Hello,

We run reception desks for office buildings and trade fairs, and we build and maintain our own equipment. We need a white humanoid receptionist robot on wheels: a skirted figure with a head, two arms and a screen in its chest. It should drive up to a guest, greet them by face and voice, show information, wave and point the way. We will build one a year. It is a middle-priced machine. It must look finished, but one robot has to carry all its own costs.

It works indoors on hard, level floors, with an entrance ramp of 1:12 that it has to climb. It must pass our doors and fit our van upright: at most 750 mm wide and 1.8 m high. Two people lift it, so no more than 55 kg. Its face should be between 1.4 and 1.7 m from the floor, and the screen between 1.0 and 1.4 m. It should move at 0.5 m/s or a little more and run for 3 hours on a charge, and it must not drive while plugged in. Each hand holds out up to 0.3 kg, such as a badge or a few leaflets that our staff place there.

Guests and children will touch it. It must stand and survive a push of 65 N on a hand, or on the chest at shoulder height, from any direction. Moving joints should not trap fingers (ISO 13854 asks for 25 mm). It needs an emergency stop to ISO 13850 that staff can reach from the front. When power is cut it must not roll away on the ramp, and raised arms should sink, not drop. It must stop before a stair edge.

Our technician should get at the battery and the electronics with ordinary hand tools.

Regards,
Equipment manager

**Design reasoning**

**What the push and the ramp ask for**

Two load cases set most of the structure. The first is 65 N on the chest at 1,305 mm, which tries to tip the robot. The second is 65 N sideways on the hand of a straight arm, 478 mm from the shoulder: 31 N m at the shoulder. The ramp sets the drive. At 54 kg, ballast included, the slope takes 54 × 9.81 / 12 = 44 N, and I allow about 12 N for rolling.

**Standing up inside a 750 mm door**

The skirt is 652 mm across, or 655 mm over its screw heads, and the contact strip round its front half makes that 732 mm. Two drive wheels with one castor ahead and one behind would be the simplest base. Its nearest tipping edge then lies 0.175 m from the middle, and at 46.7 kg, without ballast, it falls at 458 × 0.175 / 1.305 = 61 N. So I use six 50 mm castors on a 512 mm circle, three ahead and three behind. With the tyres they make an octagon. With the castors' 18 mm trail turned inward, its edges lie about 0.22 m out, which gives 77 N, and a push on a raised hand, 1.53 m up, would tip it at 458 × 0.22 / 1.53 = 66 N. The lean that the sprung wheels allow takes about 9 N and 8 N of that, which leaves 68 N on the chest, no real margin, and only 58 N on the hand.

Three 8 mm steel plates under the chassis plate therefore add 7.3 kg and bring the robot to about 54 kg. It then takes 530 × 0.22 / 1.305 = 89 N on the chest.

**Keeping the tyres on the ramp**

With rigid wheels, the front and rear castors would lift the tyres about 11 mm clear at the foot of the ramp. Each gearmotor therefore hangs in a bent steel swing arm that lets the tyre drop more than 13 mm. On a level floor the arm lies against an upper stop, so the tyre still carries weight and works as a corner of the base.

The drive's own weight of 36 N and a spring that adds 30 N keep about 66 N on a hanging tyre. The pivot is ahead of the wheel and 46 mm above the floor, so driving forward presses the tyre down and reversing lifts it. With a friction of 0.6, two tyres pull 2 × 39.6 / (1 − 0.6 × 46/120) = 103 N forward and 2 × 39.6 / 1.23 = 64 N in reverse, where the ramp asks for 56 N. A spring that adds only 9 N would leave 44 N in reverse.

Each 60 W motor gives 0.191 × 50 × 0.8 = 7.6 N m through its 50:1 gearbox. The ramp needs 56 × 0.0875 / 2 = 2.5 N m a wheel. At 60 rpm a 175 mm wheel runs at 0.55 m/s. Spring-applied brakes hold 10 N m a wheel against 1.9 N m on the ramp.

**A frame around the battery**

A single mast from the floor plate to the shoulders would stand where the battery and boards need to be. Instead, four 14 mm steel bars lean in from the 6 mm aluminium chassis plate to a steel disc under the waist, tied by two hoops. A 40 × 40 mm aluminium profile carries on from there to the shoulders. The battery stands between the motors, with the electronics tray above it.

**Shoulders that stay off the chest**

The upper arm runs just under 3 mm from the chest. Under the hand load, a plain 4 mm beam about 85 mm wide would turn by 34,000 × 100 / (210,000 × 453) = 0.036 rad between mast and shoulder. That moves the elbow 10 mm, into the chest. Two ribs and a saddle, welded underneath, put steel on edge; I expect about 1.6 mm of movement. The upper link is 12 mm aluminium, 40 mm wide, and sees about 31 MPa beside the shaft's flange.

Two 6804 bearings, 24.5 mm apart, take the 31 N m as 1.27 kN each. The belt's 460 N at stall adds 460 × 61.7 / 24.5 = 1.16 kN on the inner one: 2.4 kN, about its full static rating.

To hold an arm level takes about 1.6 N m for the upper arm, 1.3 for the forearm and 1.4 for the 0.3 kg: 4.3 N m in all. A 60 kg cm servo driving directly could hold only about 2.4 N m continuously. Through a 2:1 toothed belt it gives 4.5 N m continuous and 11 N m at stall. Separate bearings keep the belt's pull and the arm's side loads off the servo. A cam tensions the belt from the open back. A dog on the housing stops the arm 3 degrees beyond each end of its −30 to +90 degree range.

**Elbows and neck**

The elbow needs 1.1 N m with its load. A standard 35 kg cm servo gives 1.4 N m continuous and drives directly. One bearing round its horn and one on a steel axle opposite carry the forearm, so the spline is spared the bending. The forearm links are 3 mm S355, since the hand load puts about 175 MPa in them at the first screw hole. The elbow's axis leans 23 degrees from the shoulder's, so that a hanging hand swings clear of the waist.

Two more of these servos pan and tilt the head, which needs about 0.2 N m at 20 degrees of tilt. A 6805 bearing carries the neck.

**Closing the finger gaps**

A ball-shaped knuckle fills the forearm's slot to 1.5 mm, and a ball on the neck fills the hole under the head. Behind the neck the chest's top is dished, which leaves 25 mm under the head at every pan and tilt. The hands are harder, because they rest in front of the waist. The controller limits elbow bend by shoulder angle, but a hand still comes within 17 mm of the waist and a forearm within 5 mm of the chest's flank.

**Shells for one robot a year**

Hard tooling cannot pay here. The skirt is too large to print sensibly, so it is vacuum-formed in 3 mm ABS, both halves over one simple tool. That asks for an open shape with no undercut, which a half bell is. Chest, waist and back are printed in PETG; limbs and head are sintered nylon, which needs no supports inside its bosses. The white ones are filled and painted. The collar is spun aluminium. Most other metal pieces are laser-cut, bent, sawn, turned or milled from stock.

**Power, stop and leads**

A 25.6 V, 15 Ah pack holds 384 Wh; at an estimated 120 W that is 3.2 hours. One stop button sits behind the neck, 1,342 mm high, in reach over either shoulder. It is hidden from the front, so a second one sits under the screen, 1,110 mm high. Each has the yellow background that ISO 13850 asks for, a ring 52 mm across. Either button cuts the wheels and servos and closes the brakes, and no drive runs until the reset button is pressed. The charging plug opens the same circuit.

The loom runs up one frame bar, through the disc and up the mast. Each elbow lead passes through the shoulder shaft's 11 mm bore with its plug on. Leads to the head pass through the hollow neck with slack in the chest.

**Building and opening it**

The ballast goes under the chassis plate first, then the wheel drives, castors, battery and tray. Next come the frame, front skirt, collar and waist, then the shoulders as one unit, chest, arms and head. The back cover and rear skirt close it. The rear skirt comes off with six screws and carries no lead; behind it are battery, fuse, converters and computer.

**Check against the brief**

- Width and height: met, 732 mm over the contact strip and 1,596 mm, or about 1,612 mm with the head tipped back.
- Mass: not shown yet. The pieces come to about 54 kg, 7.3 kg of it ballast. That leaves only 1 kg, so the robot is to be weighed and its ballast trimmed to hold 54 kg.
- Face and screen: met. The head spans 1,422 to 1,596 mm, the screen opening 1,183 to 1,263 mm.
- Speed: met, 0.55 m/s.
- Ramp: met by estimate, 103 N forward and 64 N in reverse against 56 N. At a friction of 0.5 it would be only 55 N in reverse, so this is to be tested, and the springs strengthened if it slips.
- Three hours: not shown. The estimated 3.2 drain a new pack; at 80% of its capacity 2.6 are left. The draw is to be tested, and the pack enlarged if it tops 102 W.
- No driving on charge: met, as the plug opens the stop circuit.
- 0.3 kg a hand: the torque is met for gestures. Holding a straight arm level for long uses nearly all the continuous torque, or more if leaflets stand out past the hand, and nothing clamps them in the thumb's slit: both to be tested. Long holds need a bent elbow.
- 65 N push: the links carry it, with 31 of about 240 MPa and 175 of 355 MPa. The inner shoulder bearing, at its rating, and the nylon knuckle are still to be worked out. The elbow has no end stop, so a push past straight lands on the nylon covers: to be tested. Pushed on the chest in the weakest direction, it takes 89 N, and loses about 4 N for each 10 mm that the mass lies off centre: to be tested. Pushed that way on a raised hand, 1.53 m up, it takes 530 × 0.22 / 1.53 = 76 N. But the tyres' 13 mm of drop lets it lean about 3 degrees first, which with the mass an estimated 0.45 m up costs 530 × 0.45 × 0.058 / 1.53 = 9 N on the hand and 11 N on the chest. The 67 N left on the hand are no real margin, and a mass 10 mm off centre would use it up: to be tested. With both arms raised and loaded, their 6.4 N m takes another 4 N: missed. The castors must stand further out, or raised hands stay lower.
- Finger gaps: met at the neck and in the forearm's slot. Whether the upper arm's rounded edge draws a finger into the 3 mm gap at the chest is to be tested. Missed between hand and waist, between forearm and flank, and in the crook of the elbow, which closes to 2 mm at full bend. There I rely on the servos yielding above a torque limit. Each crook must be cut wider and get an end stop that keeps 25 mm, and the controller must keep 25 mm at the waist and the flank; that costs some gestures. A hanging elbow passes the flank within 10 mm at any bend, so the elbows must sit 20 mm further out.
- Emergency stop: reach met, with one button on the chest's front and one behind the neck, each on a yellow ring. The performance level c that ISO 13850 asks of the circuit isn't shown, and has to be worked out.
- Power cut: the brakes hold, but facing down at the ramp's foot the tyres grip only 64 N against 44 N: to be tested. Dampers should let a level arm sink at about 30 degrees a second, to be tested. The elbows have no damper, so a raised forearm falls against its gears: missed there. Each needs one; room has to be found.
- Stair edge: to be tested. The sensors see only about 45 mm ahead of the middle castor. From 0.3 m/s stopping takes up to 50 mm, and that castor could pass the edge. So the controller holds the speed to 0.15 m/s where the depth camera has not seen the floor, to stop within 25 mm. Reversing at a slant, a rear castor can cross the edge before the two rear sensors see it: each rear corner needs one more.
- Service: met for battery, fuse and computer, with hex keys and a spanner for the fuse. The main board and the wheel drivers lie in the front half, beyond the computer: reach to be tested.
- Greeting: camera, microphones, speaker and screen are in the model; the software is still to be written.
- Cost: not costed; pieces, tooling and hours must be priced before release.

One more weak spot: low things close in front or beside it go unseen. A soft contact strip, bonded round the skirt's front half, brakes the wheels at a touch. The 750 mm limit leaves it 49 mm a side, and it takes 40 mm. From 0.55 m/s stopping takes up to 50 × (0.55 / 0.3)² = 168 mm, so the controller slows the robot to 0.15 m/s near people and furniture, to stop within 25 mm. Whether the strip yields that far softly is to be tested. A thing that the robot has not seen can still be hit at full speed: the front needs sonars like the rear's.

**Open points**

None of these changes is in the model that follows. Its release waits for:

- elbows further out, with wider crooks, stops, dampers and bend limits
- castors further out, or lower raised hands
- two more edge sensors behind, and sonars in front

design.py (build123d, millimetres) builds the pieces and their assembly, and ends with product, the parts list, where each made piece names the folder of its shop programs. Its other words: bodies: what moves as one, the first standing still; joins: how the copies of a body hold; joints: a tree, each at 0 in the pose drawn; flexible: thin and springy; stops: copies that meet at the end of a range; couples: gears, screws, belts and cables; rolls: how it runs on the floor; springs: their two ends; cables: drawn only; order: each copy with the way it comes from, and how far; show: about six seconds of the product at work; along: threaded on before the wire is fixed; yearly: how many are made in a year; spec: the ratings, loads, sizes and flows of such a product; drives: what moves each axis; tools: tool points with their payload. Part 1 of 5:

FILE: design.py
"""Humanoid reception robot: two sprung drive wheels and six castors under a bell skirt, two arms with shoulder and elbow, and a head that pans and nods."""
import math
from bisect import bisect
from collections import defaultdict
from functools import cache
from itertools import accumulate, pairwise

from build123d import *


# ---------------------------------------------------------------- skirt and collar
SKIRT = [(307, 35), (316, 46), (323, 61), (326, 85), (320, 121), (301, 187), (258, 313), (220, 438), (192, 563), (174, 680), (163, 772)]  # radius, height
SKIRT_WALL = 3
SKIRT_SEAM = 0.6
FRONT_TOP, REAR_TOP = 768, 761  # the front half ends inside the collar; the rear half under it, so that it comes off
SLOT_W, SLOT_H, SLOT_Z = 272, 39, 284
COLLAR = [(173, 728), (168.5, 762), (159, 788), (138, 825), (110, 864)]  # radius, height
COLLAR_WALL, COLLAR_BEND, COLLAR_FRONT_Z, COLLAR_SIDE_Z = 1.5, 3, 733, 763
WAIST_Z, CHEST_Z = COLLAR[-1][1], 1020

# ---------------------------------------------------------------- torso
TORSO_WALL, TORSO_SEAM, SEAM = 3, 0.6, 0.2  # wall, and the gap between the halves of the torso and of each smaller shell
FLANK_X, FLANK_YAW, FLANK_TILT, SHOULDER_Z = 155, 11, 10, 1305
CHEST_FRONT = 110
FLANK_SLOPE = math.tan(math.radians(FLANK_TILT)) / math.cos(math.radians(FLANK_YAW))


def flank(z):
    return FLANK_X + (z - SHOULDER_Z) * FLANK_SLOPE


# height, half width, yaw of the flank, front, back, front and rear corner radius
TORSO = [(WAIST_Z, 107, 0, 107, 107, 105, 105), (925, 112, 0, 109, 106, 104, 103), (985, 117, 2, CHEST_FRONT, 104, 99, 97),
         (1050, 112, 10.5, CHEST_FRONT, 104, 87, 83), (1115, flank(1115), FLANK_YAW, CHEST_FRONT, 107, 60, 68),
         (1180, flank(1180), FLANK_YAW, CHEST_FRONT, 113, 20, 58), (1255, flank(1255), FLANK_YAW, CHEST_FRONT, 120, 22, 52),
         (1335, flank(1335), FLANK_YAW, CHEST_FRONT, 124, 28, 48), (1425, flank(1425) + 2, FLANK_YAW, CHEST_FRONT, 126, 30, 44)]
# y, z, and how far it falls toward the sides; behind the neck it is dished, and leaves a finger's 25 (ISO 13854) under the head at every pan and tilt
TORSO_TOP = [(-125, 1332, 0), (-60, 1348, 0), (0, 1365, -6), (50, 1370, -19), (85, 1381, -18), (113, 1407, 9), (140, 1421, 22)]
TOP_SPAN, TOP_EDGE = 200, 5
DOME = [(76, 1336), (67, 1357), (51, 1372), (26, 1382)]  # radius, height
SCREEN_W, SCREEN_H, SCREEN_Z = 186, 80, 1223
PORT_D, PORT_X, PORT_Y = 20, 92, -91

# ---------------------------------------------------------------- head and neck
HEAD_W, HEAD_H, HEAD_Z, HEAD_EDGE = 134, 174, 1422, 7
HEAD_FRONT, HEAD_BACK = 78, 54
SHELL = 2.5
EYE_D, EYE_PITCH, EYE_Z, MOUTH_D, MOUTH_Z = 25, 57, 1530, 4, 1475
NECK_D, NECK_TOP, TILT_Z = 56, 1424, 1452
NECK_BALL, HEAD_HOLE = 49, 84  # the neck ends in a ball about the tilt axis, which fills the hole under the head

# ---------------------------------------------------------------- arms
ARM_LEAN, UPPER_ARM, ELBOW_OUT = 10, 240, 42
CARRY, CARRY_SKEW, ELBOW_BEND = 23, 18, 75  # the elbow's axis leans from the shoulder's by CARRY, about a skew line: a hanging hand swings out, clear of the collar
# along the limb, y0, y1, z0, z1, fullness
UPPER_ROWS = [(-46, -44, 44, 3, 70, (3, 5)), (25, -44, 44, 3, 71, (3, 5)), (90, -43, 42, 3, 71, (3, 5)), (160, -40, 39, 3, 67, (3, 4.5)), (225, -38, 37, 3, 63, (3, 4))]
UPPER_CROWN, CROWN_APEX = 42, 0.25
CUFF_UP, CUFF_RISE, CUFF_PITCH = 45, 10, 9  # the upper arm's lower edge, above the elbow
FORE_ROWS = [(-39, -39, 39, -32, 32, 2.8), (12, -39, 39, -32, 32, 2.8), (60, -37, 37, -30, 31, 2.6), (120, -31, 32, -28, 28, 2.4), (175, -25, 26, -24, 24, 2.3)]
ELBOW_R, WRIST = 39, FORE_ROWS[-1][0]
HAND_ROWS = [(WRIST + 0.3, -25, 26, -24, 24, 2.3), (198, -24, 24, -24, 21, 2.3), (220, -24, 23, -24, 16, 2.4), (256, -22, 19, -24, 8, 2.4)]
THUMB_Y, THUMB_GAP, THUMB_ROOT = -8, 5, 238

# ---------------------------------------------------------------- chassis and wheel drives
CHASSIS_D, CHASSIS_T, CHASSIS_Z = 636, 6, 70
DECK = CHASSIS_Z + CHASSIS_T
WHEEL_D, WHEEL_W, TRACK, WHEEL_PCD = 175, 40, 520, 46
AXLE_Z = WHEEL_D / 2
MOTOR_SQUARE, MOTOR_LONG, MOTOR_PCD, MOTOR_PILOT, MOTOR_SHAFT, KEY = 80, 151, 94, 34, 15, 5  # 80 frame gearmotor; key to DIN 6885
HUB_FROM, HUB_FLANGE, HUB_FACE, HUB_TO, HUB_D, HUB_SCREW = 6, 22, 30, 37, 32, 14  # along the motor's shaft
MOTOR_X = TRACK / 2 - HUB_FACE - 4
SWING_T, SWING_W, SWING_TOP, SWING, EAR_R = 4, 104, 146, 6.5, 14  # on a level floor the arm lies against its upper stop; the tyre drops 13, and the foot of a 1:12 ramp takes 11
PIVOT_Y, PIVOT_Z, PIVOT_D, BUSH_D, BUSH_FLANGE, BUSH_L = -120, 46, 10, 14, 1.6, 14  # under the plate: a tyre's pull changes its load by only 46 / 120 of it
BLOCK_L, BLOCK_W, BLOCK_H, BLOCK_PITCH = SWING_W - 4, 30, 35, 40
BLOCK_X, BLOCK_BORE_Z = MOTOR_X - SWING_W / 2, CHASSIS_Z - PIVOT_Z
SPRING_X, SPRING_Y, SPRING_D, SPRING_WIRE, SPRING_COILS, SPRING_FREE = MOTOR_X - 26, 85, 16, 1.6, 56, 118.4  # with the drive's weight it keeps about 66 N on a hanging tyre
GUIDE_D, GUIDE_SLOT, GUIDE_SHOULDER = 10, 12, 18
SPOOL_FOOT, SPOOL_D, SPOOL_NECK, SPOOL_H, HOOK_Z = 24, 12, 9, 21, 16
CASTOR_D, CASTOR_TRAIL, CASTOR_R, CASTOR_ANGLES = 50, 18, 256, (53, 90, 127)  # three ahead and three behind: with the tyres they make an octagon
BATTERY, STRAP_X, STRAP_W = (110, 200, 125), 32, 20
BALLAST, BALLAST_COUNT, BALLAST_PITCH = (130, 380, 8), 3, (110, 350)  # steel plates under the chassis plate; they bring the robot to 54 kg
CLIP_W, CLIP_HOLE, CLIP_Y = 24, 16, 78
FUSE_Y, FUSE_PITCH, BOND_AT = 160, 56, (40, 130)
LUG_R, LUG_ANGLES = 275, (25, 66, 114, 155)
CLIFF, CLIFF_PITCH, CLIFF_EAR, CLIFF_R, CLIFF_WAY, CLIFF_WAY_D = (13, 30, 13.5), 37, 1.5, 290, -26, 20  # under the plate, they see the floor inside the hem
SONAR_R, SONAR_Z, SONAR_D, SONAR_L, SONAR_HOLE, SONAR_SCREWS = 309, 110, 18, 30, 25, [(-18, -16), (-18, 16)]  # they look back through holes in the rear skirt
CLIFF_ANGLES, SONAR_ANGLES = (-37, -77, 77, -143, -103, 103), (36, 90, 144)
CROWN_R, CROWN_Z = max(SKIRT)  # where the skirt is widest
STRIP_DEEP, STRIP_Z = 40, (45, 95)  # the contact strip, round the front half
TAB, TAB_Z = 30, (560, 700)
STAY_D, STAY_Z, STAY_THREAD = 12, 715, 12

# ---------------------------------------------------------------- electronics
TRAY_Z, TRAY_T, TRAY_W, TRAY_FRONT, TRAY_BACK, POST_D = 250, 3, 244, -240, 230, 16
SHELF = TRAY_Z + TRAY_T
POSTS = [(x, y) for y in (-160, 99) for x in (100, -100)]
STANDOFF, BOARD_T = 8, 1.6
BAR, BAR_FRONT, BAR_PITCH = (264, 63, 32), -260, 50  # depth camera; its face stands in the slot's mouth, where nothing cuts its view
DRIVERS, DRIVER, DRIVER_PITCH = [(90, -77), (-90, -77)], (58, 96, 26), 86
CONVERTERS, CONVERTER, CONVERTER_PITCH = [(-92, 148), (-38, 148), (16, 148)], (46, 74, 24), 64
MAIN_AT, MAIN_BOARD, MAIN_HOLES = (0, -92), (110, 170), (100, 120)
COMPUTER_AT, COMPUTER, COMPUTER_HOLES = (-66, 48), (100, 80), (86, 58)
AMP_AT, AMP, AMP_HOLES = (82, 150), (56, 46), (48, 38)
TRAY_WAYS, WAY_D = [(96, -8), (-96, -10), (60, 62)], 25
SERVO_BOARD, SERVO_BOARD_HOLES, SERVO_BOARD_X, SERVO_BOARD_Z = (72, 76), (62, 66), 60, 1123  # beside the mast, facing the back cover
# where the plugs sit on the two boards
MAIN_PLUGS = {"battery": (30, 55), "stop": (42, 74), "left power": (-47, 22), "right power": (47, 22), "servo power": (-26, 55), "12 V": (47, -8), "5 V": (-47, -8),
              "left signal": (-48, -74), "right signal": (48, -74), "left brake": (-47, -36), "right brake": (47, -36), "link": (20, -79), "USB": (0, -85),
              "charger": (50, 35.5), "release": (50, 47), "front stop": (29, 76), "contact strip": (36, -78)}
MAIN_PLUGS |= {f"sensor {k + 1}": (36 if k > 4 else -36, -50 - 7 * (k % 5)) for k in range(9)}  # five on the left and four on the right, each from front to back
SERVO_PLUGS = {"power": (6, -31), "link": (-16, -33), "left shoulder": (-30, -16), "left elbow": (-30, 2), "right shoulder": (30, -16), "right elbow": (30, 2), "pan": (-30, 20), "tilt": (30, 20)}
PANEL_W, PANEL_H, PANEL_Z, PANEL_Y, PANEL_LEAN, PANEL_CORNER = 176, 84, 362, 219, 17, 14
SLOT_PLAY, PANEL_PLAY, LEG_W, LEG_Y, LEG_PITCH = 0.3, 1.2, 10, 211, 22
PANEL_HOLE = 22.3  # IEC 60947-5-1
SWITCH_AT, SOCKET_AT, RELEASE_AT, SPEAKER_AT, SPEAKER_PITCH = (57, 10), (16, -20), (16, 17), (-43, 0), 54
STOP_Y, STOP_Z, STOP_WALL, RESET_X, MUSHROOM_D, BEZEL_D = 124, 1342, 5, 42, 40, 29  # behind the neck, in reach over either shoulder; ISO 13850
FRONT_STOP_Z, YELLOW_RING = 1110, (30, 52, 1)  # a second stop under the screen; the ring round each: bore, outside, thickness
CONTACT_BLOCK = (30, 41, 43)  # a 22 mm button's holder with its contacts: wide, high, and its reach behind the panel
RIM, LINER_T = 8, 2.5

# ---------------------------------------------------------------- frame, mast and beam
DISC_D, DISC_T, FOOT_T, BAR_D, HOOP_D = 204, 6, 6, 14, 8
DISC_Z = WAIST_Z - COLLAR_WALL - DISC_T
BAR_LOW_R, BAR_HIGH_R, FOOT_BOLT_R, HOOPS = 240, 84, 268, (170, 130)
BAR_RISE = DISC_Z - DECK - FOOT_T
BAR_LEAN = math.degrees(math.atan2(BAR_LOW_R - BAR_HIGH_R, BAR_RISE))
BAR_L = math.hypot(BAR_LOW_R - BAR_HIGH_R, BAR_RISE)
BAR_ANGLES = (45, 135, 225, 315)
WAIST_PCD, WAIST_BORE, LOOM_Y, LOOM_D = 176, 152, -20, 40
LOOM_OFF, TIES = 28, (520, 650)  # the loom runs this far inside a frame bar, tied to it at these heights
MAST, MAST_Y, MAST_PORTS, MAST_SLOT, MAST_LIP = 40, 48, 28, 8.2, 3  # 40 x 40 profile, slot 8
BEAM_Z, BEAM_T, BEAM_BEND, BEAM_CORNER, BEAM_FRONT, BEAM_BACK = 1348, 4, 7.5, 10.5, -30, 70
BEAM_TOP = BEAM_Z + BEAM_T
MAST_L = BEAM_Z - DISC_Z - DISC_T
PLATE_T = 3
PLATE_Y = MAST_Y - MAST / 2 - PLATE_T
CHEST_POSTS = [(x, z) for z in (1072, 1302) for x in (50, -50)]
PILLAR_L, PILLAR_STUD = 30, 10  # its stud holds the chest to the chest plate, and its other end takes a screw of the back cover
PILLAR_END = PLATE_Y + PLATE_T + PILLAR_L
SLOT_NUTS = (1085, 1285)
SCREEN, SCREEN_BAR_PITCH, SCREEN_BAR_X = (194, 88, 6), 104, 70
FOAM, FOAM_GAP = 3, 2  # behind the screen, squeezed by a third

# ---------------------------------------------------------------- shoulder, along its axis from the flank
WING, WING_FRONT, WING_BACK, WING_END = -39, -30, 41, 148
RIB_Y, RIB_DEEP = 31, 28  # its face toward the belt; its depth from the wing
SADDLE_W, SADDLE_LEG, SADDLE_H, SADDLE_Y = 53, 26, 28, MAST_Y + MAST / 2 + 0.3
B6804, B6805, F688, F6704 = (20, 32, 7), (25, 37, 7), (8, 16, 5, 18, 1.1), (20, 27, 4, 28.5, 0.8)  # bore, outside, width; flange and its thickness
SEAT_6804, SEAT_6805, SEAT_F688, SEAT_F6704 = B6804[1] - 0.01, B6805[1] - 0.02, F688[1] - 0.01, F6704[1] - 0.01  # N7
K5, G6 = 0.005, -0.015  # journals that are pressed in, and pushed in by hand
HOUSING_D, HOUSING_BORE, HOUSING_FLANGE, HOUSING_T, HOUSING_SPIGOT, HOUSING_PCD, HOUSING_OUT, HOUSING_IN = 42, 29, 60, 7, 38, 51, -11, -42.5
SHOULDER_RANGE, OVERRUN = (-30, 90), 3  # forward from plumb; an end stop lies this far beyond the controller's range
SHOULDER_MID, SHOULDER_SWEEP = sum(SHOULDER_RANGE) / 2, (SHOULDER_RANGE[1] - SHOULDER_RANGE[0]) / 2 + OVERRUN
DOG_TOP, DOG_GAP, NOTCH_D, NOTCH_FACE = -7, 0.5, 31, 4  # the end stop: a dog on the housing runs in a notch of the shaft's collar
SHAFT_FLANGE, SHAFT_FLANGE_T, SHAFT_PCD, SHAFT_PILOT, SHAFT_NECK, SHAFT_TOP, SHAFT_END, SHAFT_SCREW = 38, 7, 28, 16, 23, 20, -91, -62
SHAFT_BORE = 11  # passes a JST EH plug, 9.5 x 3.8
SHAFT_KEY, KEY_FLOOR, KEY_FROM = (6, 4, 25), 7.5, -59  # DIN 6885-3
BELT_PITCH, BELT_TEETH, BELT_W, BIG_TEETH, SMALL_TEETH, PITCH_DEPTH = 5, 56, 15, 32, 16, 0.57  # HTD 280-5M-15
PULLEY_FROM, PULLEY_W, PULLEY_RIM = -66, 20.5, 1.75  # stock pulleys for a 15 belt: 17 between the flanges
PULLEY_TO = PULLEY_FROM - PULLEY_W
BIG_FLANGE, BIG_HUB, SMALL_FLANGE, SMALL_HUB, SUPPORT_RING = 54, (38, 7.5), 28, (16.5, 5.5), (20, 24, 16)
SHAFT_GROOVE, GROOVE_D = (PULLEY_TO - 1.5, PULLEY_TO - 0.2), 19  # for DIN 471, 20
BIG_R, SMALL_R = (n * BELT_PITCH / 2 / math.pi for n in (BIG_TEETH, SMALL_TEETH))
BELT_RUN = (BELT_TEETH - (BIG_TEETH + SMALL_TEETH) / 2) * BELT_PITCH
CENTRES = (BELT_RUN + math.sqrt(BELT_RUN ** 2 - 8 * (BIG_R - SMALL_R) ** 2)) / 4
# servos: case from and to along X, width, depth under the flange, height over it, hole places, face of the horn, the socket's X and Z, and its size
BIG_SERVO = dict(x=(-16.5, 48.5), w=30, under=32, over=13, holes=[(x, y) for x in (-21.5, 53.5) for y in (-8.5, 8.5)], hole=4.5, ear=4.5, flange=3, horn=19.5, horn_t=6, socket=(48.5, -22), plug=(12, 8))
SERVO = dict(x=(-30, 10), w=20, under=28, over=10, holes=[(x, y) for x in (-34, 14) for y in (-5, 5)], hole=3.4, ear=3, flange=2.5, horn=15.5, horn_t=4.5, socket=(-30, -20), plug=(10, 4))
HORN_D, HORN_PCD, HORN_PILOT = 20, 14, 6
# the servo's carrier, about the small pulley's axis: X down, Z inward from the wing
CARRIER_X, CARRIER_BASE, CARRIER_WAIST, CARRIER_H, SERVO_ROOM = (-38, 62), 20, 40, 56, 10
BRIDGE_X, BRIDGE_W, BRIDGE_TIP, BRIDGE_GAP, WAIST_R, GAP_R = -20, 24, 34, (21, 51), 9, 5.5
CLAMP_SCREWS, CLAMP_SCREW_Z, BELT_TRAVEL = (-31, 56), 14, (-6, 2)  # the carrier slides from slack to fully tight
CAM_D, CAM_THROW, CAM_T, CAM_SET = 20, 4, 3, 53
GROMMET_LIP, PINION_D, PINION_KEY, PINION_KEY_FLOOR, PINION_KEY_Z = 1, 8, (2, 2, 22), 2.8, 37  # key to DIN 6885
HORN_FACE = BIG_SERVO["horn"] - BIG_SERVO["flange"] - GROMMET_LIP
DAMPER_D, DAMPER_H, DAMPER_EAR, DAMPER_PITCH, DAMPER_BORE, DAMPER_ROTOR = 47, 10.3, 1.6, 56, 6, 12

# ---------------------------------------------------------------- inside the limbs and the head
SIDE_PUSH = 65  # N at a hand or the chest. At a hand it moves the upper arm 1.6 toward the chest, which is 2.9 away
LINK_T, LINK_BEND, JOGGLE_BEND = 3, 4, 6
UPPER_T, LINK_Z, LINK_HALF, LINK_END = 12, 14, 20, 176
LINK_TOP, LINK_FLANGE_Y = LINK_Z + UPPER_T, 23
ARM_BOSSES, ARM_BOSS_Z, BRACKET_SCREWS = (58, 124), LINK_TOP + 16, (74, 108)
KNUCKLE_ROWS, KNUCKLE_PITCH, TONGUE_T, TONGUE_WALL, NUT_BAR = (141, 167), 26, 14, 3, (10, 39, 4)
KNUCKLE_SCREWS = [(x, s * KNUCKLE_PITCH / 2) for x in KNUCKLE_ROWS for s in (1, -1)]
CHEEK, EYE_R, FORE_BOSSES, HAND_BOSS = 24, 12, (72, 120), 161  # CHEEK: from the elbow's middle to each forearm link
KNUCKLE_W, STUB_FROM, STUB_D, STUB_BODY, STUB_THREAD, YOKE_WALL = 27, 22.9, 10.4, 5, 6, 8
AXLE_FLANGE, AXLE_T, AXLE_PCD, AXLE_ANGLE = 42, 2, 35, 60
BALL_GAP, CAP_SCREWS, CAP_FLOOR, CAP_PEG_Y = 1.5, (32, 38), 3.5, 24
HEAD_CHEEK, HEAD_FLANGE_Y = 47, 16
HEAD_BOSS_X, HEAD_BOSSES = 32, (55, 120)
NECK_PCD, NECK_FLANGE, NECK_FACE, NECK_BORE, NECK_WAY, NECK_WAY_D = 35, 44, 1432, 20.5, 1380, 14
NECK_FOOT = BEAM_TOP + SERVO["horn"]
NECK_EARS, EAR_T, CUP_D, CUP_FLOOR = [(36, 0), (-27, 22), (-27, -22)], 8, 43, 2
PAN_MOST, PAN_DOG_R, PAN_DOG_H = 80, 23, 7  # each way; the end stop: a dog on the sleeve and one under the yoke, both inside the ball
CAMERA, CAMERA_PITCH, EYE_SEAT, EYE_T, MIC_D = 30, 24, 29, 2, 9.7
INSERT_M3, INSERT_M4, INSERT_M5 = (4, 5), (5, 8), (6, 8)  # hole, length
CLEAR = {3: 3.4, 4: 4.5, 5: 5.5, 6: 6.6, 8: 9, 10: 11}  # ISO 273, medium

# ================================================================ frames and modelling tools
FLANK = Pos(FLANK_X, 0, SHOULDER_Z) * Rot(0, 0, -FLANK_YAW) * Rot(0, 90 + FLANK_TILT, 0)  # left side: X down, Y rearward, Z out along the shoulder's axis
ARM = FLANK * Rot(0, 0, -ARM_LEAN)
ELBOW_IN_ARM = Pos(UPPER_ARM, 0, ELBOW_OUT) * Rot(0, 0, CARRY_SKEW) * Rot(0, -CARRY, 0) * Rot(0, 0, -CARRY_SKEW)
ELBOW = ARM * ELBOW_IN_ARM
FOREARM = ELBOW * Rot(0, 0, -ELBOW_BEND)
CUFF = ELBOW_IN_ARM * Pos(-CUFF_UP, 0, 0) * Rot(0, -CUFF_RISE, 0) * Rot(0, 0, -CUFF_PITCH) * Rot(0, 90, 0)  # in the arm; Z toward the elbow
BASE, TOP = (Align.CENTER, Align.CENTER, Align.MIN), (Align.CENTER, Align.CENTER, Align.MAX)
FLIP = Rot(180, 0, 0)


def across(place):
    """The same place on the robot's right side, for a piece that is mirrored about its own XZ plane."""
    p = Plane(place)
    o, x, z = (Vector(-v.X, v.Y, v.Z) for v in (p.origin, p.x_dir, p.z_dir))
    return Plane(o, x, z).location


def section(x, y0, y1, z0, z1, n):
    """A limb's outline across X. n: 2 an ellipse, 6 nearly square; (outer, inner) if they differ."""
    y, half, mid, edges = (y0 + y1) / 2, (y1 - y0) / 2, (z0 + z1) / 2, []
    for high, power in zip((z1 - mid, z0 - mid), n):
        turns = [k * math.pi / 400 for k in range(401)]
        rise = [abs(math.sin(t)) ** (2 / power) if 0 < k < 400 else 0 for k, t in enumerate(turns)]
        fine = [Vector(x, y + half * math.copysign(abs(math.cos(t)) ** (2 / power), math.cos(t)), mid + high * r) for t, r in zip(turns, rise)]
        run = [0, *accumulate((b - a).length for a, b in zip(fine, fine[1:]))]
        spots = [(bisect(run, s := run[-1] * k / 12) - 1, s) for k in range(1, 12)]
        points = [fine[0], *(fine[i] + (fine[i + 1] - fine[i]) * ((s - run[i]) / (run[i + 1] - run[i])) for i, s in spots), fine[-1]]
        ways = [Vector(0, 0, way * high).normalized() * (run[-1] / 12) for way in (1, -1)]
        edges.append(Edge.make_spline(points, ways, parameters=list(range(13)), scale=False))
    return Wire(edges)


def rounded(row, depth, apex):
    """Rows that close a limb's end over depth, as a dome whose tip lies at that share of its thickness."""
    x, y0, y1, z0, z1, *n = row
    y, z, out = (y0 + y1) / 2, z0 + (z1 - z0) * apex, []
    for f in (0.12, 0.2, 0.3, 0.4, 0.5, 0.6, 0.7, 0.8, 0.87, 0.93, 0.97, 0.99, 1):
        out.append((x + depth * (1 - math.sqrt(1 - f * f)), y + (y0 - y) * f, y + (y1 - y) * f, z + (z0 - z) * f, z + (z1 - z) * f, *n))
    return out


def even(rows, count=26):
    """Rows at even steps, on curves through the given ones that never overshoot them."""
    steps = [math.hypot(b[0] - a[0], max(abs(v - u) for u, v in zip(a[1:5], b[1:5]))) for a, b in zip(rows, rows[1:])]
    rates = [[(v - u) / h for u, v in zip(a, b)] for a, b, h in zip(rows, rows[1:], steps)]
    slopes = [rates[0], *([2 * p * q / (p + q) if p * q > 0 else 0 for p, q in zip(a, b)] for a, b in zip(rates, rates[1:])), rates[-1]]
    out = []
    for i in range(count):
        s, k = i * sum(steps) / (count - 1), 0
        while k < len(steps) - 1 and s > steps[k]:
            s, k = s - steps[k], k + 1
        t, h = s / steps[k], steps[k]
        out.append([(1 + 2 * t) * (1 - t) ** 2 * a + t * (1 - t) ** 2 * h * p + t * t * (3 - 2 * t) * b + t * t * (t - 1) * h * q
                    for a, b, p, q in zip(rows[k], rows[k + 1], slopes[k], slopes[k + 1])])
    return out


def limb(rows, wall=0.0, start=0, end=0, apex=0.5):
    """A smooth body along X through rows, its ends domed over start and end, or open. With wall: the room inside it."""
    rows = [(x, y0 + wall, y1 - wall, z0 + wall, z1 - wall, *(n if isinstance(n, tuple) else (n, n))) for x, y0, y1, z0, z1, n in rows]
    for way, depth in ((1, start), (-1, end)):
        first, *rest = rows[::way]
        first = (first[0] + way * (wall if depth else -bool(wall)), *first[1:])
        rows = ((rounded(first, way * (depth - wall), apex) if depth else [first]) + rest)[::way]
    return Solid.make_loft([section(*r[:5], r[5:]) for r in even(rows)])


def peg(d, length, at, along=(0, 0, 1)):
    """A cylinder from a point along a direction."""
    return Solid.make_cylinder(d / 2, length, Plane(at, z_dir=along))


def block(x0, x1, y0, y1, z0, z1):
    return Solid.make_box(x1 - x0, y1 - y0, z1 - z0, Plane((x0, y0, z0)))


def lathed(points):
    """A round body about Z from its half section: (diameter, z) corners."""
    return Solid.revolve(Face(Wire.make_polygon([(d / 2, 0, z) for d, z in points])), 360, Axis.Z)


def bell(rows, inset=0.0, past=0.0):
    """A full round body about Z under a curve through (radius, height) rows; inset moves the curve inward, past lengthens both ends."""
    curve = Edge.make_spline([Vector(r, 0, z) for r, z in rows])
    if inset:
        spots = [k / 40 for k in range(41)]
        spots = [0.008, 0.016, 0.037, 0.062] * (len(rows) > 6) + spots
        curve = Edge.make_spline([curve @ s + (curve % s).cross(Vector(0, inset, 0)) for s in sorted(spots)])
    a, b = curve @ 0, curve @ 1
    low, high = [a - (curve % 0) * past] * bool(past), [b + (curve % 1) * past] * bool(past)
    rim = [b, *high, Vector(0, 0, [b, *high][-1].Z), Vector(0, 0, [a, *low][-1].Z), *low, a]
    return Solid.revolve(Face(Wire([curve, *Wire.make_polygon(rim, close=False).edges()])), 360, Axis.Z)


def torso_section(z, half, yaw, front, back, front_r, back_r, inset=0.0):
    """A trapezium with round corners, wider at the back."""
    lean = math.tan(math.radians(yaw))
    half -= inset * math.hypot(1, lean, FLANK_SLOPE)
    corners = [(s * (half + lean * y), y, z) for s, y in ((1, inset - front), (1, back - inset), (-1, back - inset), (-1, inset - front))]
    face = Face(Wire.make_polygon(corners))
    face = face.fillet_2d(front_r - inset, [v for v in face.vertices() if v.Y < 0])
    return face.fillet_2d(back_r - inset, [v for v in face.vertices() if v.Y > back - inset - 0.01])


def torso_row(z):
    a, b = next((a, b) for a, b in pairwise(even(TORSO)) if z <= b[0])
    return [u + (v - u) * (z - a[0]) / (b[0] - a[0]) for u, v in zip(a, b)]


# ================================================================ the skin
@cache
def torso_body(inset=0.0):
    """Waist and chest as one body, with the sloping top and the dome round the neck."""
    with BuildPart() as p:
        add(Solid.make_loft([torso_section(*row, inset).outer_wire() for row in even(TORSO)]))
        lids = []
        for side in (-1, 0, 1):
            top = [Vector(side * TOP_SPAN, y, z - fall * abs(side) - 1.3 * inset) for y, z, fall in TORSO_TOP]
            above = [top[-1], top[-1] + Vector(0, 0, 60), top[0] + Vector(0, 0, 150), top[0]]
            lids.append(Wire([Edge.make_spline(top, parameters=[y for y, *_ in TORSO_TOP]), *Wire.make_polygon(above, close=False).edges()]))
        add(Solid.make_loft(lids), mode=Mode.SUBTRACT)
        if not inset:
            fillet(p.faces().sort_by(lambda f: f.center().Z)[-1].edges(), TOP_EDGE)
        add(bell(DOME, inset).rotate(Axis.Z, 90))
    return p.part


@cache
def upper_arm_body(wall=0.0):
    return limb(UPPER_ROWS, wall, start=UPPER_CROWN, apex=CROWN_APEX)


@cache
def forearm_body(wall=0.0):
    return limb(FORE_ROWS, wall, start=ELBOW_R)


@cache
def hand_body():
    with BuildPart() as p:
        add(limb(HAND_ROWS, end=20))
        with BuildSketch():
            with Locations((THUMB_ROOT + 25, THUMB_Y)):
                SlotOverall(50, THUMB_GAP)
        extrude(amount=40, both=True, mode=Mode.SUBTRACT)
    return p.part


@cache
def head_body(wall=0.0):
    """About the tilt axis."""
    with BuildPart() as p:
        with Locations((0, (HEAD_BACK - HEAD_FRONT) / 2, HEAD_Z - TILT_Z + wall)):
            Box(HEAD_W - 2 * wall, HEAD_FRONT + HEAD_BACK - 2 * wall, HEAD_H - 2 * wall, align=BASE)
        fillet(p.edges(), HEAD_EDGE - wall)
    return p.part


@cache
def collar_body():
    with BuildPart() as p:
        add(bell(COLLAR))
        fillet(p.faces().sort_by(Axis.Z)[-1].edges(), COLLAR_BEND + COLLAR_WALL)
        reach = COLLAR[0][0]
        with BuildSketch(Plane.YZ):
            dip = (COLLAR_SIDE_Z - COLLAR_FRONT_Z) * 200 / reach
            with BuildLine():
                Polyline((-200, COLLAR_SIDE_Z - dip), (0, COLLAR_SIDE_Z), (200, COLLAR_SIDE_Z), (200, 700), (-200, 700), close=True)
            make_face()
        extrude(amount=200, both=True, mode=Mode.SUBTRACT)
    return p.part


def ring(d, count, start=0):
    """Places on a circle."""
    return [(d / 2 * math.cos(a), d / 2 * math.sin(a)) for k in range(count) for a in [math.radians(start + 360 * k / count)]]


def corners(size, at=(0, 0)):
    return [(at[0] + i * size[0] / 2, at[1] + j * size[1] / 2) for j in (-1, 1) for i in (-1, 1)]


def strip(points, t, r):
    """The section of sheet t thick, bent along a middle line through points with inner radius r."""
    with BuildSketch() as s:
        with BuildLine() as middle:
            FilletPolyline(*points, radius=r + t / 2)
        sides = [middle.wire().offset_2d(t / 2, side=side, closed=False) for side in (Side.LEFT, Side.RIGHT)]
        ends = [sorted((w @ 0, w @ 1), key=lambda v: (v - Vector(points[0])).length) for w in sides]
        add(Face(Wire([*sides[0].edges(), *sides[1].edges(), *(Edge.make_line(a, b) for a, b in zip(*ends))])))
    return s.sketch


# ================================================================ chassis and wheel drives
def fore_and_aft(r, angles):
    return [(r * math.cos(math.radians(a)), s * r * math.sin(math.radians(a))) for s in (-1, 1) for a in angles]


def plan_of(places, points):
    """Where points of each place lie, seen from above."""
    return [tuple((place * Pos(*at)).position)[:2] for place in places for at in points]


CASTORS = fore_and_aft(CASTOR_R, CASTOR_ANGLES)
CLIFFS, CLIFF_SCREWS = [Rot(0, 0, a) * Pos(CLIFF_R, 0, CHASSIS_Z) for a in CLIFF_ANGLES], [(0, s * CLIFF_PITCH / 2) for s in (1, -1)]
SONARS = [Rot(0, 0, a) * Pos(SONAR_R, 0, DECK) for a in SONAR_ANGLES]
SONAR_SEAT = Pos(0, 0, SONAR_Z - DECK) * Rot(0, 90, 0)  # on its bracket
CLIPS = [*(Pos(s * (BATTERY[0] / 2 + 0.2), y, DECK) * Rot(0, 0, 90 - 90 * s) for s in (1, -1) for y in (-CLIP_Y, CLIP_Y)), *(Pos(0, s * (BATTERY[1] / 2 + 0.2), DECK) * Rot(0, 0, 90 * s) for s in (1, -1))]
LUGS = fore_and_aft(LUG_R, LUG_ANGLES)
BLOCK_SCREWS = [BLOCK_X - BLOCK_PITCH / 2, BLOCK_X + BLOCK_PITCH / 2]


@cache
def make_chassis_plate():
    with BuildPart() as p:
        with BuildSketch() as s:
            Circle(CHASSIS_D / 2)
            for side in (1, -1):
                with Locations((side * TRACK / 2, 0)):
                    RectangleRounded(WHEEL_W + 10, WHEEL_D + 16, 12, mode=Mode.SUBTRACT)
                with Locations((side * (MOTOR_X - MOTOR_LONG / 2 + 8), 0)):
                    RectangleRounded(MOTOR_LONG + 24, MOTOR_SQUARE + 32, 8, mode=Mode.SUBTRACT)
                for k, long in ((-1, 48), (1, 100)):  # the swing arm's ears
                    with Locations((side * (BLOCK_X + k * (SWING_W + SWING_T) / 2), PIVOT_Y - EAR_R - 10 + long / 2)):
                        SlotOverall(long, SWING_T + 4, rotation=90, mode=Mode.SUBTRACT)
                with Locations((side * (MOTOR_X + 12), -WHEEL_D / 4 - 4)):
                    Rectangle(20, WHEEL_D / 2 + 8, mode=Mode.SUBTRACT)
            with Locations(corners((2 * STRAP_X, BATTERY[1] + 6))):
                SlotOverall(STRAP_W + 7, 6, mode=Mode.SUBTRACT)
        extrude(amount=CHASSIS_T)
        through = {CLEAR[10]: CASTORS, CLEAR[8]: ring(2 * FOOT_BOLT_R, 4, 45), 6: LUGS, CLIFF_WAY_D: plan_of(CLIFFS, [(CLIFF_WAY, 0)]),
                   CLEAR[6]: [*POSTS, *((s * SPRING_X, SPRING_Y) for s in (1, -1)), *((s * x, PIVOT_Y) for s in (1, -1) for x in BLOCK_SCREWS)]}
        tapped = {5: plan_of(CLIPS, [(CLIP_HOLE, 0)]) + corners(BALLAST_PITCH), 4: [BOND_AT, *((s * FUSE_PITCH / 2, FUSE_Y) for s in (1, -1)), *plan_of(SONARS, SONAR_SCREWS)], 3: plan_of(CLIFFS, CLIFF_SCREWS)}
        for d, places in (through | tapped).items():
            with Locations(places):
                Hole(d / 2)
    return p.part


@cache
def make_ballast_plate():
    """The battery's straps run in its two windows, and two of its holes clear the ends of the clips' screws."""
    with BuildPart() as p:
        with BuildSketch():
            RectangleRounded(*BALLAST[:2], 6)
            with Locations((STRAP_X, 0), (-STRAP_X, 0)):
                RectangleRounded(STRAP_W + 5, BATTERY[1] + 14, 3, mode=Mode.SUBTRACT)
            with Locations(corners(BALLAST_PITCH) + plan_of(CLIPS[4:], [(CLIP_HOLE, 0)])):
                Circle(CLEAR[5] / 2, mode=Mode.SUBTRACT)
        extrude(amount=BALLAST[2])
    return p.part


def swing_arm():
    """A channel over the left gearmotor, about the wheel's axis on the motor's face."""
    top, pivot, t, half = SWING_TOP - AXLE_Z, (PIVOT_Y, PIVOT_Z - AXLE_Z), SWING_T, MOTOR_SQUARE / 2 + 4
    front, back, belly = PIVOT_Y - EAR_R, SPRING_Y + 30, pivot[1] - EAR_R
    with BuildPart() as p:
        with BuildSketch(Plane.XZ):
            add(strip([(-SWING_W - t / 2, belly - 5), (-SWING_W - t / 2, top - t / 2), (t / 2, top - t / 2), (t / 2, -half - 5)], t, t))
        extrude(amount=150, both=True)
        with BuildSketch(Plane.YZ) as side:
            Polygon((front, top + 1), (front, belly), (PIVOT_Y + 2 * EAR_R, belly), (-half, -half), (half, -half), (half, 12), (back, top - 24), (back, top + 1), align=None)
            fillet(side.vertices().filter_by(lambda v: v.X < front + 1 and v.Y < top), EAR_R)
            fillet(side.vertices().filter_by(lambda v: abs(v.X - half) < 0.1), 5)
        extrude(amount=150, both=True, mode=Mode.INTERSECT)
        with BuildSketch():
            Polygon((-150, PIVOT_Y + EAR_R), (-SWING_W + 8, PIVOT_Y + EAR_R), (-46, -30), (-46, 150), (-150, 150), align=None)
            with Locations((SPRING_X - MOTOR_X, SPRING_Y + 1)):
                SlotOverall(GUIDE_SLOT + 25, GUIDE_SLOT, rotation=90)
            with Locations((SPRING_X - MOTOR_X, PIVOT_Y)):
                Circle(2.5)
        extrude(amount=150, both=True, mode=Mode.SUBTRACT)
        with BuildSketch(Plane.YZ):
            Circle(MOTOR_PILOT / 2 + 0.2)
            with Locations(ring(MOTOR_PCD, 4, 45)):
                Circle(CLEAR[5] / 2)
            with Locations(pivot):
                Circle(PIVOT_D / 2)
        extrude(amount=150, both=True, mode=Mode.SUBTRACT)
    return p.part


def mirrored(part, about=Plane.XZ):
    with BuildPart() as p:
        add(part)
        mirror(about=about, mode=Mode.REPLACE)
    return p.part


@cache
def make_swing_arm_left():
    return swing_arm()


@cache
def make_swing_arm_right():
    return mirrored(make_swing_arm_left(), Plane.YZ)


@cache
def make_pivot_block():
    with BuildPart() as p:
        Box(BLOCK_L, BLOCK_W, BLOCK_H, align=BASE)
        with Locations(Plane.YZ * Pos(0, BLOCK_BORE_Z, 0)):
            Hole(BUSH_D / 2)
        for x in (-BLOCK_PITCH / 2, BLOCK_PITCH / 2):
            add(peg(6, 14, (x, 0, 0)), mode=Mode.SUBTRACT)
    return p.part


def turned(points):
    """A turned piece from its half section: (diameter, z) corners."""
    with BuildPart() as p:
        with BuildSketch(Plane.XZ):
            with BuildLine():
                Polyline(*[(d / 2, z) for d, z in points], close=True)
            make_face()
        revolve(axis=Axis.Z)
    return p.part


@cache
def make_pivot_bush():
    d, bore = BUSH_D + 0.04, PIVOT_D
    return turned([(bore + 1, BUSH_FLANGE), (20, BUSH_FLANGE), (20, 0), (d, 0), (d, 0.5 - BUSH_L), (d - 1, -BUSH_L), (bore, -BUSH_L), (bore, BUSH_FLANGE - 0.5)])


PIN_GRIP = SWING_W + 2 * SWING_T
PIN_GROOVE = (-PIN_GRIP - 1.85, -PIN_GRIP - 0.8)  # for DIN 6799, 8; clear of the channel's bending tolerance and coat


@cache
def make_pivot_pin():
    """It runs in the bushes, and is pressed into the swing arm under its head."""
    d, tight, (far, near) = PIVOT_D - 0.08, PIVOT_D + 0.04, PIN_GROOVE
    return turned([(0, 3), (14, 3), (15, 2.5), (15, 0), (tight, 0), (tight, 0.6 - SWING_T), (d, -SWING_T), (d, near), (8, near), (8, far), (d, far), (d, far - 2.05), (d - 1.6, far - 2.85), (0, far - 2.85)])


def swung(z, angle, behind):
    """The height of the swing arm's face z, swung by angle, that far behind the spring post's axis."""
    a = math.radians(angle)
    return round(PIVOT_Z + (z - PIVOT_Z) / math.cos(a) + (SPRING_Y + behind - PIVOT_Y) * math.tan(a), 1)


POST_STOP = swung(SWING_TOP - SWING_T, -SWING, math.sqrt(GUIDE_SHOULDER ** 2 - GUIDE_SLOT ** 2) / 2) - DECK
POST_TOP = SWING_TOP - DECK
SPRING_RUN = Vector(0, SPRING_Y - PIVOT_Y, DECK + POST_TOP - SWING_TOP)  # from spool to spool
SPRING_L = round(SPRING_RUN.length + SPOOL_NECK + SPRING_WIRE, 1)


@cache
def make_spring_post():
    """Its shoulder stops the swing arm's drop."""
    return turned([(6, 0), (GUIDE_SHOULDER - 1, 0), (GUIDE_SHOULDER, 0.5), (GUIDE_SHOULDER, POST_STOP), (GUIDE_D, POST_STOP), (GUIDE_D, POST_TOP - 0.5), (GUIDE_D - 1, POST_TOP), (5, POST_TOP), (5, POST_TOP - 12), (0, POST_TOP - 12), (0, 14), (6, 14)])


@cache
def make_spring_spool():
    """Takes a hook of the spring: one on the swing arm, and one on the post, where its foot is the arm's upper stop, and puts the robot's weight on the tyre."""
    low, high = HOOK_Z - SPRING_WIRE, HOOK_Z + SPRING_WIRE
    return turned([(CLEAR[5], 0), (SPOOL_FOOT, 0), (SPOOL_FOOT, 4), (SPOOL_D, 4), (SPOOL_D, low), (SPOOL_NECK, low), (SPOOL_NECK, high), (SPOOL_D, high),
                   (SPOOL_D, SPOOL_H - 0.5), (SPOOL_D - 1, SPOOL_H), (CLEAR[5], SPOOL_H)])


@cache
def make_wheel_spring():
    """The coil's envelope and its two hooks; its length runs to the middle of their wire."""
    r = (SPRING_D - SPRING_WIRE) / 2
    hook = 2 * (r - SPRING_WIRE)
    with BuildPart() as p:
        add(make_tube(SPRING_D - 2 * SPRING_WIRE, SPRING_D, hook, SPRING_L - hook))
        with Locations((0, 0, r), (0, 0, SPRING_L - r)):
            Torus(r, SPRING_WIRE / 2, rotation=(90, 0, 0))
        Cylinder(SPRING_D, SPRING_L, align=BASE, mode=Mode.INTERSECT)
    return p.part


KEY_TOP = MOTOR_SHAFT / 2 + 2
KEYWAY_TO = KEY_TOP + 0.3


@cache
def make_wheel_hub():
    """Along the motor's shaft, from the motor's face."""
    with BuildPart() as p:
        add(turned([(MOTOR_SHAFT + 1, HUB_FROM), (HUB_D - 1, HUB_FROM), (HUB_D, HUB_FROM + 0.5), (HUB_D, HUB_FLANGE), (60, HUB_FLANGE), (60, HUB_FACE), (HUB_D - 0.1, HUB_FACE),
                    (HUB_D - 0.1, HUB_TO - 1), (HUB_D - 2.1, HUB_TO), (MOTOR_SHAFT, HUB_TO), (MOTOR_SHAFT, HUB_FROM + 0.5)]))
        add(block(0, KEYWAY_TO, -KEY / 2, KEY / 2, 0, HUB_TO), mode=Mode.SUBTRACT)
        add(peg(4, HUB_D / 2, (0, 0, HUB_SCREW), (1, 0, 0)), mode=Mode.SUBTRACT)
        with Locations(ring(WHEEL_PCD, 4, 45)):
            Hole(2.5)
    return p.part


@cache
def make_battery_clip():
    with BuildPart() as p:
        with BuildSketch(Plane.XZ):
            add(strip([(1, 30), (1, 1), (CLIP_HOLE + 10, 1)], 2, 2))
        extrude(amount=CLIP_W / 2, both=True)
        with BuildSketch():
            with Locations((CLIP_HOLE, 0)):
                SlotOverall(9, CLEAR[5])  # it is slid up to the battery
        extrude(amount=2, mode=Mode.SUBTRACT)
    return p.part


@cache
def make_sonar_bracket():
    """An angle on the rim of the chassis plate; X points away from the robot's middle."""
    with BuildPart() as p:
        with BuildSketch(Plane.XZ):
            add(strip([(-1, SONAR_Z - DECK + 15), (-1, 1), (SONAR_SCREWS[0][0] - 7, 1)], 2, 2))
        extrude(amount=SONAR_SCREWS[1][1] + 7, both=True)
        add([SONAR_SEAT * peg(SONAR_D + 0.3, 2, (0, 0, -2)), *(peg(CLEAR[4], 2, (x, y, 0)) for x, y in SONAR_SCREWS)], mode=Mode.SUBTRACT)
    return p.part


@cache
def make_tray_post():
    h = TRAY_Z - DECK
    return turned([(6, 0), (POST_D - 1, 0), (POST_D, 0.5), (POST_D, h - 0.5), (POST_D - 1, h), (6, h), (6, h - 14), (0, h - 14), (0, 14), (6, 14)])


BAR_Y = BAR_FRONT + BAR[1] / 2
TRAY_M3 = [*corners(MAIN_HOLES, MAIN_AT), *corners(COMPUTER_HOLES, COMPUTER_AT), *corners(AMP_HOLES, AMP_AT)]
DRIVER_SCREWS = [(x, y + s * DRIVER_PITCH / 2) for x, y in DRIVERS for s in (-1, 1)]
CONVERTER_SCREWS = [(x, y + s * CONVERTER_PITCH / 2) for x, y in CONVERTERS for s in (-1, 1)]
PANEL_SCREWS = corners((PANEL_W - LEG_W, LEG_PITCH), (0, LEG_Y))


@cache
def make_tray():
    with BuildPart() as p:
        with BuildSketch():
            with Locations((0, (TRAY_FRONT + TRAY_BACK) / 2)):
                RectangleRounded(TRAY_W, TRAY_BACK - TRAY_FRONT, 10)
        extrude(amount=TRAY_T)
        for d, places in {WAY_D: TRAY_WAYS, CLEAR[6]: POSTS, CLEAR[4]: PANEL_SCREWS + [(s * BAR_PITCH / 2, BAR_Y) for s in (1, -1)], 3: TRAY_M3 + DRIVER_SCREWS + CONVERTER_SCREWS}.items():
            with Locations(places):
                Hole(d / 2)
    return p.part


# ================================================================ welded frame, mast and shoulder beam
@cache
def make_frame_foot():
    """About its bolt; X points away from the robot's middle."""
    with BuildPart() as p:
        with BuildSketch():
            with Locations((-15, 0)):
                RectangleRounded(62, 32, 6)
        extrude(amount=FOOT_T)
        Hole(CLEAR[8] / 2)
    return p.part


@cache
def make_frame_bar():
    with BuildPart() as p:
        add(peg(BAR_D, BAR_L + 20, (0, 0, -10)))
        split(bisect_by=Plane(Rot(0, BAR_LEAN, 0)), keep=Keep.TOP)
        split(bisect_by=Plane(Pos(0, 0, BAR_L) * Rot(0, BAR_LEAN, 0)), keep=Keep.BOTTOM)
    return p.part


def bar_radius(z):
    return BAR_LOW_R - (z - DECK - FOOT_T) * math.tan(math.radians(BAR_LEAN))


def skirt_radius(z):
    return Edge.make_spline([Vector(r, 0, h) for r, h in SKIRT]).split(Plane.XY.offset(z)).vertices().sort_by(Axis.Z)[0].X


STAY_LEAN = math.degrees(math.atan2(skirt_radius(STAY_Z - 1) - skirt_radius(STAY_Z + 1), 2))
STAY_FACE = Pos(skirt_radius(STAY_Z), 0, STAY_Z) * Rot(0, 90 - STAY_LEAN, 0)  # on the outside of the skirt, in front of a stay
STAY_END = SKIRT_WALL + 0.15
STAY_L = ((skirt_radius(STAY_Z) - bar_radius(STAY_Z)) * math.cos(math.radians(BAR_LEAN)) - BAR_D / 2) / math.cos(math.radians(BAR_LEAN - STAY_LEAN)) - STAY_END


@cache
def make_skirt_stay():
    """Welded to a rear frame bar; the top of the service cover is screwed to its end."""
    with BuildPart() as p:
        Cylinder(STAY_D / 2, STAY_L + 5, align=TOP)
        split(bisect_by=Plane(Pos(0, 0, -STAY_L) * Rot(0, STAY_LEAN - BAR_LEAN, 0)))
        Cylinder(2.5, STAY_THREAD, align=TOP, mode=Mode.SUBTRACT)
    return p.part


def hoop(radius):
    with BuildPart() as p:
        Torus(radius, HOOP_D / 2)
    return p.part


def hoop_height(radius):
    """Where a hoop comes to rest on the four bars."""
    lean = math.radians(BAR_LEAN)
    return DECK + FOOT_T + (BAR_LOW_R - radius + (BAR_D + HOOP_D) / 2 / math.cos(lean)) / math.tan(lean)


@cache
def make_lower_hoop():
    return hoop(HOOPS[0])


@cache
def make_upper_hoop():
    return hoop(HOOPS[1])


MAST_SCREWS = corners((MAST_PORTS, MAST_PORTS), (0, MAST_Y))
WAIST_SCREWS = ring(WAIST_PCD, 3, 30)


@cache
def make_top_disc():
    with BuildPart() as p:
        Cylinder(DISC_D / 2, DISC_T, align=BASE)
        for d, places in {LOOM_D: [(0, LOOM_Y)], CLEAR[6]: MAST_SCREWS, 5: WAIST_SCREWS}.items():
            with Locations(places):
                Hole(d / 2)
    return p.part


def mast_outline():
    half, mouth, lip = MAST / 2, MAST_SLOT / 2, MAST / 2 - MAST_LIP
    side = [(half, -mouth), (lip, -mouth), (lip, -8), (12.5, -8), (8.5, -4), (8.5, 4), (12.5, 8), (lip, 8), (lip, mouth), (half, mouth), (half, half - 1.5), (half - 1.5, half)]
    return [(x * c - y * s, x * s + y * c) for c, s in ((1, 0), (0, 1), (-1, 0), (0, -1)) for x, y in side]


MAST_CORE, MAST_PORT, MAST_THREAD = 10, 5, 16


@cache
def make_mast():
    with BuildPart() as p:
        with BuildSketch():
            Polygon(*mast_outline(), align=None)
            Circle(MAST_CORE / 2, mode=Mode.SUBTRACT)
            with Locations(corners((MAST_PORTS, MAST_PORTS))):
                Circle(MAST_PORT / 2, mode=Mode.SUBTRACT)
        extrude(amount=MAST_L)
        for z in (0, MAST_L - MAST_THREAD):
            with Locations([(x, y, z) for x, y in corners((MAST_PORTS, MAST_PORTS))]):
                Cylinder(3, MAST_THREAD, align=BASE, mode=Mode.SUBTRACT)
    return p.part

@cache
def make_chest_plate():
    """Flat; its Y is the robot's height above the servo board's middle."""
    posts = [(x, z - SERVO_BOARD_Z) for x, z in CHEST_POSTS]
    (x, low), high = posts[0], posts[-1][1]
    with BuildPart() as p:
        with BuildSketch() as s:
            edge, half = SERVO_BOARD_X + SERVO_BOARD[0] / 2 + 1, SERVO_BOARD[1] / 2 + 1
            spine = [(22, half + 22), (22, high - 11), (x + 11, high - 11), (x + 11, high + 11)]
            left = [(x + 11, low - 11), (edge, -half), (edge, half), (44, half), *spine]
            right = [(x + 11, low - 11), (x + 11, low + 11), *spine]
            Polygon(*left, *((-u, v) for u, v in right[::-1]), align=None)
            fillet(s.vertices(), 6)
        extrude(amount=PLATE_T)
        for d, places in {CLEAR[4]: posts, CLEAR[6]: [(0, z - SERVO_BOARD_Z) for z in SLOT_NUTS], 3: corners(SERVO_BOARD_HOLES, (SERVO_BOARD_X, 0))}.items():
            with Locations(places):
                Hole(d / 2)
    return p.part


def servo_window(servo, play, side=0.3):
    (a, b), w = servo["x"], servo["w"]
    with BuildSketch() as s:
        with Locations(((a + b) / 2, 0)):
            Rectangle(b - a + 2 * play, w + 2 * side)
    return s.sketch


CARRIER = Pos(CENTRES, 0, WING - BEAM_T) * FLIP
CLAMP_LINE, CAM_REACH = WING - BEAM_T - CLAMP_SCREW_Z, (CAM_D + 8.5) / 2  # the cam bears on the head of an M5 screw
CAM_X = CENTRES + CLAMP_SCREWS[0] - CAM_THROW * math.cos(math.radians(CAM_SET)) - math.sqrt(CAM_REACH ** 2 - (CAM_THROW * math.sin(math.radians(CAM_SET))) ** 2)


@cache
def make_shoulder_beam():
    """A plate on the mast, about the middle of its underside; its two wings lie parallel to the chest's flanks, each behind two bends."""
    flank_here = Pos(0, 0, -BEAM_Z) * FLANK
    yawed = Pos(FLANK_X, 0, 0) * Rot(0, 0, -FLANK_YAW)
    tip = (yawed.inverse() * flank_here * Pos(WING_END, 0, WING - BEAM_T / 2)).position
    knee = tip.X + (BEAM_T / 2 - tip.Z) * math.tan(math.radians(FLANK_TILT))
    root, lean = knee - 22, math.radians(FLANK_TILT)
    corner = [(knee - BEAM_CORNER, BEAM_T / 2), (knee - BEAM_CORNER * math.sin(lean), BEAM_T / 2 - BEAM_CORNER * math.cos(lean))]
    with BuildPart() as half:
        with BuildSketch(Plane(yawed * Plane.XZ.offset(-WING_BACK).location)):
            add(strip([(root, BEAM_T / 2), *corner, (tip.X, tip.Z)], BEAM_T, BEAM_BEND))
        extrude(amount=WING_BACK - WING_FRONT)
        with BuildSketch(Plane(flank_here).offset(WING)):
            Circle(HOUSING_SPIGOT / 2 + 0.2)
            with Locations(ring(HOUSING_PCD, 4, 45)):
                Circle(2)
            with Locations((CENTRES + sum(BELT_TRAVEL) / 2, 0)):
                add(servo_window(BIG_SERVO, 14, 1.5))
        extrude(amount=-BEAM_T, mode=Mode.SUBTRACT)
        with BuildSketch():
            front, back = (tuple((yawed * Pos(root, y)).position)[:2] for y in (WING_FRONT, WING_BACK))
            Polygon((0, BEAM_FRONT), (45, BEAM_FRONT), front, back, (30, BEAM_BACK), (0, BEAM_BACK), align=None)
        extrude(amount=BEAM_T)
    with BuildPart() as p:
        add(half.part)
        mirror(about=Plane.YZ)
        with BuildSketch():
            add(servo_window(SERVO, 0.3))
            for d, places in {CLEAR[6]: MAST_SCREWS, 3: SERVO["holes"] + NECK_EARS}.items():
                with Locations(places):
                    Circle(d / 2)
        extrude(amount=BEAM_T, mode=Mode.SUBTRACT)
    return p.part


def upright(out, down):
    """A place on a rib, from how far it lies outside the flank and under the beam."""
    return tuple((Rot(0, 0, FLANK_TILT) * Pos(SHOULDER_Z - BEAM_Z + down, out)).position)[:2]


@cache
def make_beam_rib():
    """Welded behind the belt to wing and beam, it takes an arm's side load on edge to the mast. Flat: X down the wing, Y along the shoulder's axis."""
    wing, edge, yaw = WING - BEAM_T, WING - BEAM_T - RIB_DEEP, math.radians(FLANK_YAW)
    end = (SADDLE_W / 2 - FLANK_X - RIB_Y * math.sin(yaw)) / math.cos(yaw)
    with BuildPart() as p:
        with BuildSketch() as s:
            Polygon((-22, wing), upright(wing - 9, 0), upright(end, 0), upright(end, SADDLE_H), (8, edge - 26), (40, edge), (WING_END, edge), (WING_END, wing), align=None)
            fillet(s.vertices().filter_by(lambda v: v.X > 0 and edge - 27 < v.Y < wing - 1), 8)
            with Locations([(CENTRES + x + sum(BELT_TRAVEL) / 2, CLAMP_LINE) for x in CLAMP_SCREWS]):
                SlotCenterToCenter(BELT_TRAVEL[1] - BELT_TRAVEL[0], CLEAR[5], mode=Mode.SUBTRACT)
            for d, at in ((4, (CAM_X, CLAMP_LINE)), (7, (RIB_Y * math.tan(math.radians(ARM_LEAN)), SHAFT_SCREW))):  # the cam's thread, and the way to the big pulley's set screw
                with Locations(at):
                    Circle(d / 2, mode=Mode.SUBTRACT)
        extrude(amount=BEAM_T)
    return p.part


@cache
def make_beam_saddle():
    """Welded under the beam, it joins the two ribs round the back of the mast. About the middle of its upper inner edge."""
    x, y = (SADDLE_W - BEAM_T) / 2, BEAM_T / 2
    with BuildPart() as p:
        with BuildSketch():
            add(strip([(-x, BEAM_T - SADDLE_LEG), (-x, y), (x, y), (x, BEAM_T - SADDLE_LEG)], BEAM_T, BEAM_T))
        extrude(amount=-SADDLE_H)
    return p.part


# ================================================================ skirt and collar, in the robot's own frame
LUG_FACE = Pos(CROWN_R, 0, CROWN_Z) * Rot(0, 90, 0)  # on the outside of the skirt, in front of a lug
STRIP_WAY = Rot(0, 0, -95) * LUG_FACE  # where the contact strip's lead passes the skirt
COVER_SCREWS = [*(Rot(0, 0, -a) * LUG_FACE for a in LUG_ANGLES), *(Rot(0, 0, -a) * STAY_FACE for a in BAR_ANGLES[:2])]
SONAR_HOLES = [Rot(0, 0, -a) * Pos(skirt_radius(SONAR_Z), 0, SONAR_Z) * Rot(0, 90, 0) for a in SONAR_ANGLES]


def slot_outline(grow=0.0):
    with BuildSketch() as s:
        with Locations((0, SLOT_Z)):
            SlotOverall(SLOT_W + 2 * grow, SLOT_H + 2 * grow)
    return s.sketch


def panel_outline(grow=0.0):
    with BuildSketch() as s:
        with Locations((0, PANEL_Z)):
            RectangleRounded(PANEL_W + 2 * grow, PANEL_H + 2 * grow, PANEL_CORNER + grow)
    return s.sketch


@cache
def skirt_room(extra=0.0):
    return bell(SKIRT, SKIRT_WALL + extra, 12)


def skirt_half(opening, top):
    """The half in front of the XZ plane."""
    with BuildPart() as p:
        add(bell(SKIRT))
        add(skirt_room(), mode=Mode.SUBTRACT)
        split(bisect_by=Plane.XZ.offset(SKIRT_SEAM / 2))
        split(bisect_by=Plane.XY.offset(top), keep=Keep.BOTTOM)
        with BuildSketch(Plane.XZ):
            add(opening)
        extrude(amount=400, mode=Mode.SUBTRACT)
    return p.part


@cache
def make_skirt_front():
    with BuildPart() as p:
        add(skirt_half(slot_outline(SLOT_PLAY), FRONT_TOP))
        add(STRIP_WAY * peg(6, 10, (0, 0, -8)), mode=Mode.SUBTRACT)
    return p.part
